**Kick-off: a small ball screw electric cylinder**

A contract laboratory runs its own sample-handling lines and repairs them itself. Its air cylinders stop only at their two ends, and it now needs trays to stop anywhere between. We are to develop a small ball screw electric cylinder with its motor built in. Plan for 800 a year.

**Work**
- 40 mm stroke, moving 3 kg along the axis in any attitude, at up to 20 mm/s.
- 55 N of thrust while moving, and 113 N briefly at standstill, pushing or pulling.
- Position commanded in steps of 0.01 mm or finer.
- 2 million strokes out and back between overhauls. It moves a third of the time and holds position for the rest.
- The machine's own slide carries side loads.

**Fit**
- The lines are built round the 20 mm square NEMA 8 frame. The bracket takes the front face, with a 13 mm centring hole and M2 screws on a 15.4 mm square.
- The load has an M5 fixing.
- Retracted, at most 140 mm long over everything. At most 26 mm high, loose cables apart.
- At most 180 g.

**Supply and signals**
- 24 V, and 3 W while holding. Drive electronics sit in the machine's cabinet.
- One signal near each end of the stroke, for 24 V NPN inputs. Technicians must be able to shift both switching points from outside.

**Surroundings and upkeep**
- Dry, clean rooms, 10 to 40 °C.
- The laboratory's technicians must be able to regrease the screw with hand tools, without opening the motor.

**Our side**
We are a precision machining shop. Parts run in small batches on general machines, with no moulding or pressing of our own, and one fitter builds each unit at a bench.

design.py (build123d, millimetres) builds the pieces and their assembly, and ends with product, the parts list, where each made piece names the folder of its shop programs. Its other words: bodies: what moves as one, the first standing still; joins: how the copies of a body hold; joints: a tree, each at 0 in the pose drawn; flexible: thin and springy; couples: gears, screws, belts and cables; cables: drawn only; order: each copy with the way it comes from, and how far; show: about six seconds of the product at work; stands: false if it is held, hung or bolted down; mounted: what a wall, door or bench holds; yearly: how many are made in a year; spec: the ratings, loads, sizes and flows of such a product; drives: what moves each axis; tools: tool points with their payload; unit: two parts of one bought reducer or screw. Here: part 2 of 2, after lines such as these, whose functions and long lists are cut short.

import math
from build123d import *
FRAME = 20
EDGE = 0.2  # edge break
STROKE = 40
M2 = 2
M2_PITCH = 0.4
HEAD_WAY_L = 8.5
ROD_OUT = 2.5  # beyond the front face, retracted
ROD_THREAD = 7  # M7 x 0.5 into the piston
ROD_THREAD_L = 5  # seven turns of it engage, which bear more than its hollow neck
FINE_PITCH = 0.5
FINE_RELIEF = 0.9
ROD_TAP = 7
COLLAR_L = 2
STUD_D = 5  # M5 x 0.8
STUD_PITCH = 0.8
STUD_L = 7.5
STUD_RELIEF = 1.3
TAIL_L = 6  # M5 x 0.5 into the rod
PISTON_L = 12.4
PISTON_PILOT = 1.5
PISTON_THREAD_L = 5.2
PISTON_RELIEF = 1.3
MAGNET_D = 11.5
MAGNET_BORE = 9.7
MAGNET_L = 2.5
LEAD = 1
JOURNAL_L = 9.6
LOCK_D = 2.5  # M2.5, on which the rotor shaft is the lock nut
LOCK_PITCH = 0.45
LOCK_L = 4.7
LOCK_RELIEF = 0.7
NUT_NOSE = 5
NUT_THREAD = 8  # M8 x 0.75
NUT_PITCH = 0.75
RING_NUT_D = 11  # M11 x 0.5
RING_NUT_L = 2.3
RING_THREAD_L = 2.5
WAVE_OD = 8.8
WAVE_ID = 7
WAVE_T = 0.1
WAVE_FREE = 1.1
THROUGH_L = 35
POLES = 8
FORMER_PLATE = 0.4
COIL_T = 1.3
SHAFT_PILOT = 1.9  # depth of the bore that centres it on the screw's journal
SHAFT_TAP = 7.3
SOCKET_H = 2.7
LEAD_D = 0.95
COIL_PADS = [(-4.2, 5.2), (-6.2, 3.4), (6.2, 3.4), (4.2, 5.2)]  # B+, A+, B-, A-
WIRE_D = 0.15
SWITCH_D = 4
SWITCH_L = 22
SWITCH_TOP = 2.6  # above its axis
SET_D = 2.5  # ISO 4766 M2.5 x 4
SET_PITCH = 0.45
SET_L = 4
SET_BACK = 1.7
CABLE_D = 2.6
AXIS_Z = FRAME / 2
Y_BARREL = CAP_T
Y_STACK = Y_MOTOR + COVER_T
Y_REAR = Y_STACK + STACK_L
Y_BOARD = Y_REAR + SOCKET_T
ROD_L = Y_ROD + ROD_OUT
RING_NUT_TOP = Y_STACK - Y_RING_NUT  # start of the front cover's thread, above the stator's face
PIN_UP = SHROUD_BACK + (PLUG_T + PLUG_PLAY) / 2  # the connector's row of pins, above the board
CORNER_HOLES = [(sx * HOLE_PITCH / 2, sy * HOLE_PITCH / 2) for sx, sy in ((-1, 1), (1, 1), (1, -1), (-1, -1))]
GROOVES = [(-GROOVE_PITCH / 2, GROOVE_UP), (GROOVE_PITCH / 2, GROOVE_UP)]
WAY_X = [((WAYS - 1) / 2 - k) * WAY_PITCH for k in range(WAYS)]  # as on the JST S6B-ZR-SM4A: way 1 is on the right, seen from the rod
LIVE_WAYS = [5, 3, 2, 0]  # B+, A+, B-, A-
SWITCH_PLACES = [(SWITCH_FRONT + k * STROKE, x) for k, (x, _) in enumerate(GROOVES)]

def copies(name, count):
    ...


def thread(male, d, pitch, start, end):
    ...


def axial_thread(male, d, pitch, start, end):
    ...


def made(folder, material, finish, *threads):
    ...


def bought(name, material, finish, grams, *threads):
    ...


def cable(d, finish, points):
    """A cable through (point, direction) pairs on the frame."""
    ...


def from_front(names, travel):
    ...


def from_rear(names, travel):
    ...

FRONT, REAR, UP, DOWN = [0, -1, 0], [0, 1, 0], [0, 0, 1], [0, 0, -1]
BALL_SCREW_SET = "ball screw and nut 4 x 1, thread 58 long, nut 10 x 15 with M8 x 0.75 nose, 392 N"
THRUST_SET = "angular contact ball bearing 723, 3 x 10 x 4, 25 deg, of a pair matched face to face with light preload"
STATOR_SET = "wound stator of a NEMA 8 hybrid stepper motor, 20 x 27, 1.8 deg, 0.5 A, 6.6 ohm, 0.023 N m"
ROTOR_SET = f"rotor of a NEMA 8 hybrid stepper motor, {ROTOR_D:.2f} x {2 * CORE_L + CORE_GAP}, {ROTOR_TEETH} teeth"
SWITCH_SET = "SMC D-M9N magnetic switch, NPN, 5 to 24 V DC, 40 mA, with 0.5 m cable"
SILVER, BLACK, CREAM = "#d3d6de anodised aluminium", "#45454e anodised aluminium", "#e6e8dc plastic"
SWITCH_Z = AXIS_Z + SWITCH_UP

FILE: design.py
PLUG_Y, PLUG_Z = Y_BOARD - PIN_UP, FRAME + SOCKET_H
LEAD_SWAY = [(-4.5, -3.8), (-1.5, -2.4), (0.1, -1.2), (2.9, 1.6)]  # x of each lead, 4 and 11 mm above the plug

product = {
    "name": "NEMA 8 ball screw electric cylinder, 40 mm stroke",
    "yearly": 800,
    "pieces": {
        "Barrel": made("barrel", "aluminium 6063-T6", SILVER),
        "Front cap": made("front_cap", "aluminium 6061-T6", SILVER),
        "Rear flange": made("rear_flange", "aluminium 6061-T6", SILVER),
        "Motor front cover": made("motor_front_cover", "aluminium 6061-T6", BLACK, axial_thread(False, RING_NUT_D, FINE_PITCH, RING_NUT_TOP, RING_NUT_TOP - RING_THREAD_L)),
        "Motor rear cover": made("motor_rear_cover", "aluminium 6061-T6", BLACK),
        "Rod": made("rod", "stainless steel 303", "chrome", axial_thread(True, ROD_THREAD, FINE_PITCH, -ROD_THREAD_L, -FINE_RELIEF), axial_thread(False, STUD_D, FINE_PITCH, ROD_L, ROD_L - ROD_TAP)),
        "Rod end": made("rod_end", "stainless steel 303", "stainless steel", axial_thread(True, STUD_D, FINE_PITCH, -TAIL_L, -FINE_RELIEF), axial_thread(True, STUD_D, STUD_PITCH, COLLAR_L + STUD_RELIEF, COLLAR_L + STUD_L)),
        "Piston": made("piston", "brass C360", "brass", axial_thread(False, NUT_THREAD, NUT_PITCH, 0, PISTON_THREAD_L),
                       axial_thread(False, ROD_THREAD, FINE_PITCH, PISTON_L - PISTON_PILOT, PISTON_THREAD_L + PISTON_RELIEF)),
        "Guide ring": made("guide_ring", "acetal (POM)", "#e9dfae plastic"),
        "Bumper": made("bumper", "rubber NBR", "#8a3324 rubber"),
        "Rear bumper": made("rear_bumper", "rubber NBR", "#8a3324 rubber"),
        "Bearing nut": made("bearing_nut", "stainless steel 303", "stainless steel", axial_thread(True, RING_NUT_D, FINE_PITCH, 0, RING_NUT_L)),
        "Rotor shaft": made("rotor_shaft", "stainless steel 303", "stainless steel", axial_thread(False, LOCK_D, LOCK_PITCH, -SHAFT_PILOT, -SHAFT_TAP)),
        "Rotor spacer": made("rotor_spacer", "stainless steel 303", "stainless steel"),
        "Connector board": made("connector_board", "FR4", "green"),
        "Rod bush": bought("wrapped composite bush 8 x 10 x 8", "mild steel strip with sintered bronze and PTFE lining", "tin-plated steel", 1.7),
        "Sensing magnet": bought(f"half ring magnet {MAGNET_D} x {MAGNET_BORE} x {MAGNET_L}, magnetised along, bonded neodymium, 0.4 T", "bonded neodymium", "dark grey plastic", 0.19),
        "Ball screw": bought(BALL_SCREW_SET, "bearing steel", "bright steel", 5.8, axial_thread(True, LOCK_D, LOCK_PITCH, -JOURNAL_L - LOCK_RELIEF, -JOURNAL_L - LOCK_L)),
        "Ball nut": bought(BALL_SCREW_SET, "bearing steel", "grey steel", 6, axial_thread(True, NUT_THREAD, NUT_PITCH, NUT_PITCH, NUT_NOSE)),
        "Deflector": bought(BALL_SCREW_SET, "acetal (POM)", CREAM, 0.02),
        "Bearing inner ring": {"bought": "BEARING 684"},
        "Bearing outer ring": {"bought": "BEARING 684"},
        "Thrust inner ring": bought(THRUST_SET, "bearing steel", "bright steel", 0.4),
        "Thrust outer ring": bought(THRUST_SET, "bearing steel", "bright steel", 1.2),
        "Wave washer": {**bought(f"wave spring washer for bearing 684, {WAVE_OD} x {WAVE_ID} x {WAVE_T}, free height {WAVE_FREE}, 5 N", "spring steel", "bright steel", 0.02), "flexible": True},
        "Stator stack": bought(STATOR_SET, "laminated silicon steel", "#3c3c44 paint", 40.5),
        "Front former": bought(STATOR_SET, "PA6", "white plastic", 0.5),
        "Rear former": bought(STATOR_SET, "PA6", "white plastic", 0.5),
        "Coil": bought(STATOR_SET, "enamelled copper wire", "copper", 0.94),
        "Rotor core": bought(ROTOR_SET, "laminated silicon steel", "steel", 5.7),
        "Rotor magnet": bought(ROTOR_SET, "neodymium", "nickel", 0.75),
        "Motor socket": bought("wire-to-board socket JST ZH, 6 ways, 1.5 mm pitch, side entry, surface mount, 1 A 50 V", "PA6", CREAM, 0.2),
        "Motor plug": bought("wire-to-board plug JST ZH, 6 ways, 1.5 mm pitch, polarised, 1 A 50 V, with four 320 mm leads AWG 28", "PA6", CREAM, 0.1),
        "Limit switch": bought(SWITCH_SET, "PBT", CREAM, 0.6, thread(False, SET_D, SET_PITCH, (0, SWITCH_TOP, -SET_BACK), (0, -SWITCH_D / 2, -SET_BACK))),
        "Switch lamp": bought(SWITCH_SET, "PC", "#dcdcec plastic", 0.01),
        "Switch screw": bought("slotted set screw ISO 4766 M2.5 x 4", "steel", "zinc steel", 0.12, axial_thread(True, SET_D, SET_PITCH, 0, -SET_L)),  # comes with the switch
        "Cap screw": {"bought": "ISO4762 M2x8", "finish": "stainless steel"},
        "Barrel screw": {"bought": "ISO4762 M2x8", "finish": "stainless steel"},
        "Motor screw": {"bought": "ISO4762 M2x6", "finish": "stainless steel"},
        "Through screw": bought("pan head screw JIS B 1111 M2 x 35, cross recess", "steel", "zinc steel", 0.87, axial_thread(True, M2, M2_PITCH, -THROUGH_L, 0)),
        "Dowel": {"bought": "ISO2338 2x5"},
    },
    "bodies": {
        "frame": ["Barrel-1"],
        "rod": ["Rod-1", "Rod end-1", "Piston-1", "Guide ring-1", "Ball nut-1", *copies("Sensing magnet", 2), *copies("Deflector", 2)],
        "rotor": ["Ball screw-1", "Rotor shaft-1", "Rotor magnet-1", "Rotor spacer-1", "Bearing inner ring-1", *copies("Rotor core", 2), *copies("Thrust inner ring", 2)],
    },
    "joins": [
        ["Rod bush-1", "Front cap-1", "press"],  # sold oversize, and drawn at the size of its H7 seat
        # The next five are threads with thread locker, and the M2 screws get a removable grade
        ["Ball nut-1", "Piston-1", "glue"],
        ["Rod-1", "Piston-1", "glue"],
        ["Rod end-1", "Rod-1", "glue"],
        ["Bearing nut-1", "Motor front cover-1", "glue"],
        ["Rotor shaft-1", "Ball screw-1", "glue"],  # tightened to 0.25 N m, eleven times the motor's torque
        ["Bumper-1", "Front cap-1", "glue"],
        ["Rear bumper-1", "Bearing nut-1", "glue"],
        *[[half, "Piston-1", "glue"] for half in copies("Sensing magnet", 2)],
        *[[core, "Rotor shaft-1", "glue"] for core in copies("Rotor core", 2)],
        ["Bearing inner ring-1", "Rotor shaft-1", "press"],
        ["Connector board-1", "Rear former-1", "glue"],
        ["Motor socket-1", "Connector board-1", "solder"],
        ["Motor plug-1", "Motor socket-1", "snap"],
    ],
    # A switch is on within 2.2 of the magnet: as set here, the rear one up to 3.4 of the stroke and the front one from 39.
    # The controller takes the rear one's edge as 3.4 and counts steps from there to 0 and to 40; the bumpers lie 0.5 beyond each end.
    # To trip at the very ends, the rear switch slides 3.3 back and the front one 0.8 forward.
    "joints": [
        {"name": "stroke", "type": "slide", "on": "frame", "moves": "rod", "at": [0, Y_BARREL, AXIS_Z], "axis": FRONT, "range": [0, STROKE]},
        {"name": "rotor", "type": "hinge", "on": "frame", "moves": "rotor", "at": [0, Y_STACK, AXIS_Z], "axis": FRONT},
    ],
    "couples": [{"follows": "rotor", "drive": "stroke", "ratio": -360 / LEAD, "between": ["Ball screw-1", "Ball nut-1"], "unit": True}],
    # 0.023 N m on a 1 mm lead at 90% gives 130 N at stall, rated at 113 to leave 17 for friction; half of it is usable while running.
    "drives": [{"joint": "stroke", "by": ["Stator stack-1", "Rotor core-1"], "rated": 55, "peak": 113, "speed": 20, "brake": False}],
    "tools": [{"on": "Rod end-1", "at": [0, -ROD_OUT - COLLAR_L - STUD_L, AXIS_Z], "payload_kg": 3}],
    # Motor rail: the user's 24 V chopper driver, 0.5 A a phase, by four AWG 28 leads (1 A), plug, socket and board to the coils.
    #   Phase B is green on ways 6 (plus) and 3, phase A red on ways 4 (plus) and 1. The machine's stop button cuts the driver's supply.
    # Sensor rail: the controller's 5 to 24 V, 10 mA a switch, by each switch's three-core cable (brown plus, blue 0 V, black NPN output).
    #   The rear switch goes to the home input, the front switch to the limit input. There is no brake, encoder or fan.
    # The leads are 320 long and the switches' cables 500; they are drawn only to just above the motor
    "cables": [
        cable(CABLE_D, "#c9cacd plastic", [((GROOVES[0][0], SWITCH_PLACES[0][0] + SWITCH_L, SWITCH_Z), REAR), ((GROOVES[0][0], 46, SWITCH_Z + 0.1), (0, 1, 0.03)),
                                          ((-3.4, 60, 20.4), (0.03, 1, 0.17)), ((-1.6, 72, 23.6), (0.3, 1, 0.4)), ((2.9, 82, 30.8), (0.6, 1, 1.2)), ((7.5, 87, 43), (0.3, 0.3, 1))]),
        cable(CABLE_D, "#c9cacd plastic", [((GROOVES[1][0], SWITCH_PLACES[1][0] + SWITCH_L, SWITCH_Z), REAR), ((3.9, 76.5, 22.3), (0.08, 1, 0.6)),
                                          ((6.5, 87, 31.5), (0.3, 1, 1.2)), ((9, 93, 41), (0.4, 1, 1.7))]),
        *[cable(LEAD_D, colour, [((WAY_X[way], PLUG_Y, PLUG_Z), UP), ((low, PLUG_Y, PLUG_Z + 4), (high - WAY_X[way], 0, 14)), ((high, PLUG_Y, PLUG_Z + 11), (high - low, 0, 9))])
          for way, (low, high), colour in zip(LIVE_WAYS, LEAD_SWAY, ["#1f9a55 plastic", "#d22c55 plastic"] * 2)],
        *[cable(WIRE_D, "copper", [((x, Y_REAR + FORMER_PLATE + COIL_T, AXIS_Z + up), REAR), ((x, Y_BOARD, AXIS_Z + up), REAR)]) for x, up in COIL_PADS],
    ],
    "order": [
        {"put": ["Motor front cover-1"]},
        from_front(["Thrust outer ring-2", "Thrust inner ring-2"], 16),
        from_front(["Thrust outer ring-1", "Thrust inner ring-1"], 12),
        from_front(["Bearing nut-1"], 8),
        from_front(["Rear bumper-1"], 6),
        from_front(["Ball screw-1", "Ball nut-1", *copies("Deflector", 2)], 22),
        {"group": "rotor", "steps": [
            {"put": ["Rotor shaft-1"]},
            from_rear(["Rotor magnet-1", *copies("Rotor core", 2)], 31),
            from_rear(["Rotor spacer-1"], 8),
            from_rear(["Bearing outer ring-1", "Bearing inner ring-1"], 6),
        ]},
        from_rear(["@rotor"], 8),  # a hexagon key in the shaft, against the flats on the screw's tip
        {"group": "board", "steps": [{"put": ["Connector board-1"]}, from_front(["Motor socket-1"], 5)]},
        {"group": "stator", "steps": [{"put": ["Stator stack-1", "Front former-1", "Rear former-1", *copies("Coil", POLES)]}, from_rear(["@board"], 6)]},
        from_rear(["@stator"], 35),
        {"group": "rear cover", "steps": [{"put": ["Motor rear cover-1"]}, from_front(["Wave washer-1"], 8)]},
        from_rear(["@rear cover"], 8),
        from_rear(copies("Through screw", 4), 39),
        from_front(["Guide ring-1"], 58),
        {"group": "piston", "steps": [
            {"put": ["Piston-1"]},
            {"put": ["Sensing magnet-1"], "from": UP, "travel": 7},
            {"put": ["Sensing magnet-2"], "from": DOWN, "travel": 7},
            from_front(["Rod-1"], 9),
            from_front(["Rod end-1"], 8),  # its flats, against the piston's, tighten both of the rod's threads
        ]},
        from_front(["@piston"], 52),  # the piston's flats, against the ball nut's
        {"group": "housing", "steps": [
            {"put": ["Barrel-1"]},
            from_front(["Dowel-1"], 6),
            from_rear(["Dowel-2", "Dowel-3"], 6),
            from_rear(["Rear flange-1"], 6),
            from_rear(copies("Barrel screw", 4), 15),
        ]},
        from_front(["@housing"], 92),
        # With the housing seated, each motor screw goes in by its scallop and is run home by a long straight blade in the corner relief.
        *[{"put": [screw], "path": [[0, -HEAD_WAY_L - EDGE, 0], [math.copysign(5, x), 0, 0]]} for screw, (x, _) in zip(copies("Motor screw", 4), CORNER_HOLES)],
        {"group": "cap", "steps": [{"put": ["Front cap-1"]}, from_rear(["Rod bush-1"], 10), from_rear(["Bumper-1"], 4)]},
        from_front(["@cap"], 22),
        from_front(copies("Cap screw", 4), 14),
        from_front(["Limit switch-2", "Switch lamp-2"], 70),
        from_front(["Limit switch-1", "Switch lamp-1"], 30),
        {"put": copies("Switch screw", 2), "from": UP, "travel": 7},
        {"put": ["Motor plug-1"], "from": UP, "travel": 5},
    ],
    "show": [
        {"move": {"stroke": STROKE}, "seconds": 2, "steady": True},
        {"move": {"stroke": STROKE / 2}, "seconds": 1.5},
        {"move": {"stroke": STROKE * 3 / 4}, "seconds": 1},
        {"move": {"stroke": 0}, "seconds": 1.5, "steady": True},
    ],
    "stands": False,
    "mounted": ["Front cap-1"],
    "spec": {
        "grams": 167,
        "size": [129, FRAME, None],
        "volts": 24,
        "watts": 3,
        "mates": [["Rod end-1", "M5"], ["Front cap-1", "holes 15.4"]],
        "work": [{"drive": "stroke", "by": "motor", "out": "stroke", "travel": STROKE, "newtons": 55, "rated": 113}],
        "loads": [{"on": "Rod end-1", "newtons": 113, "way": REAR}, {"on": "Rod end-1", "newtons": 113, "way": FRONT}],
    },
}
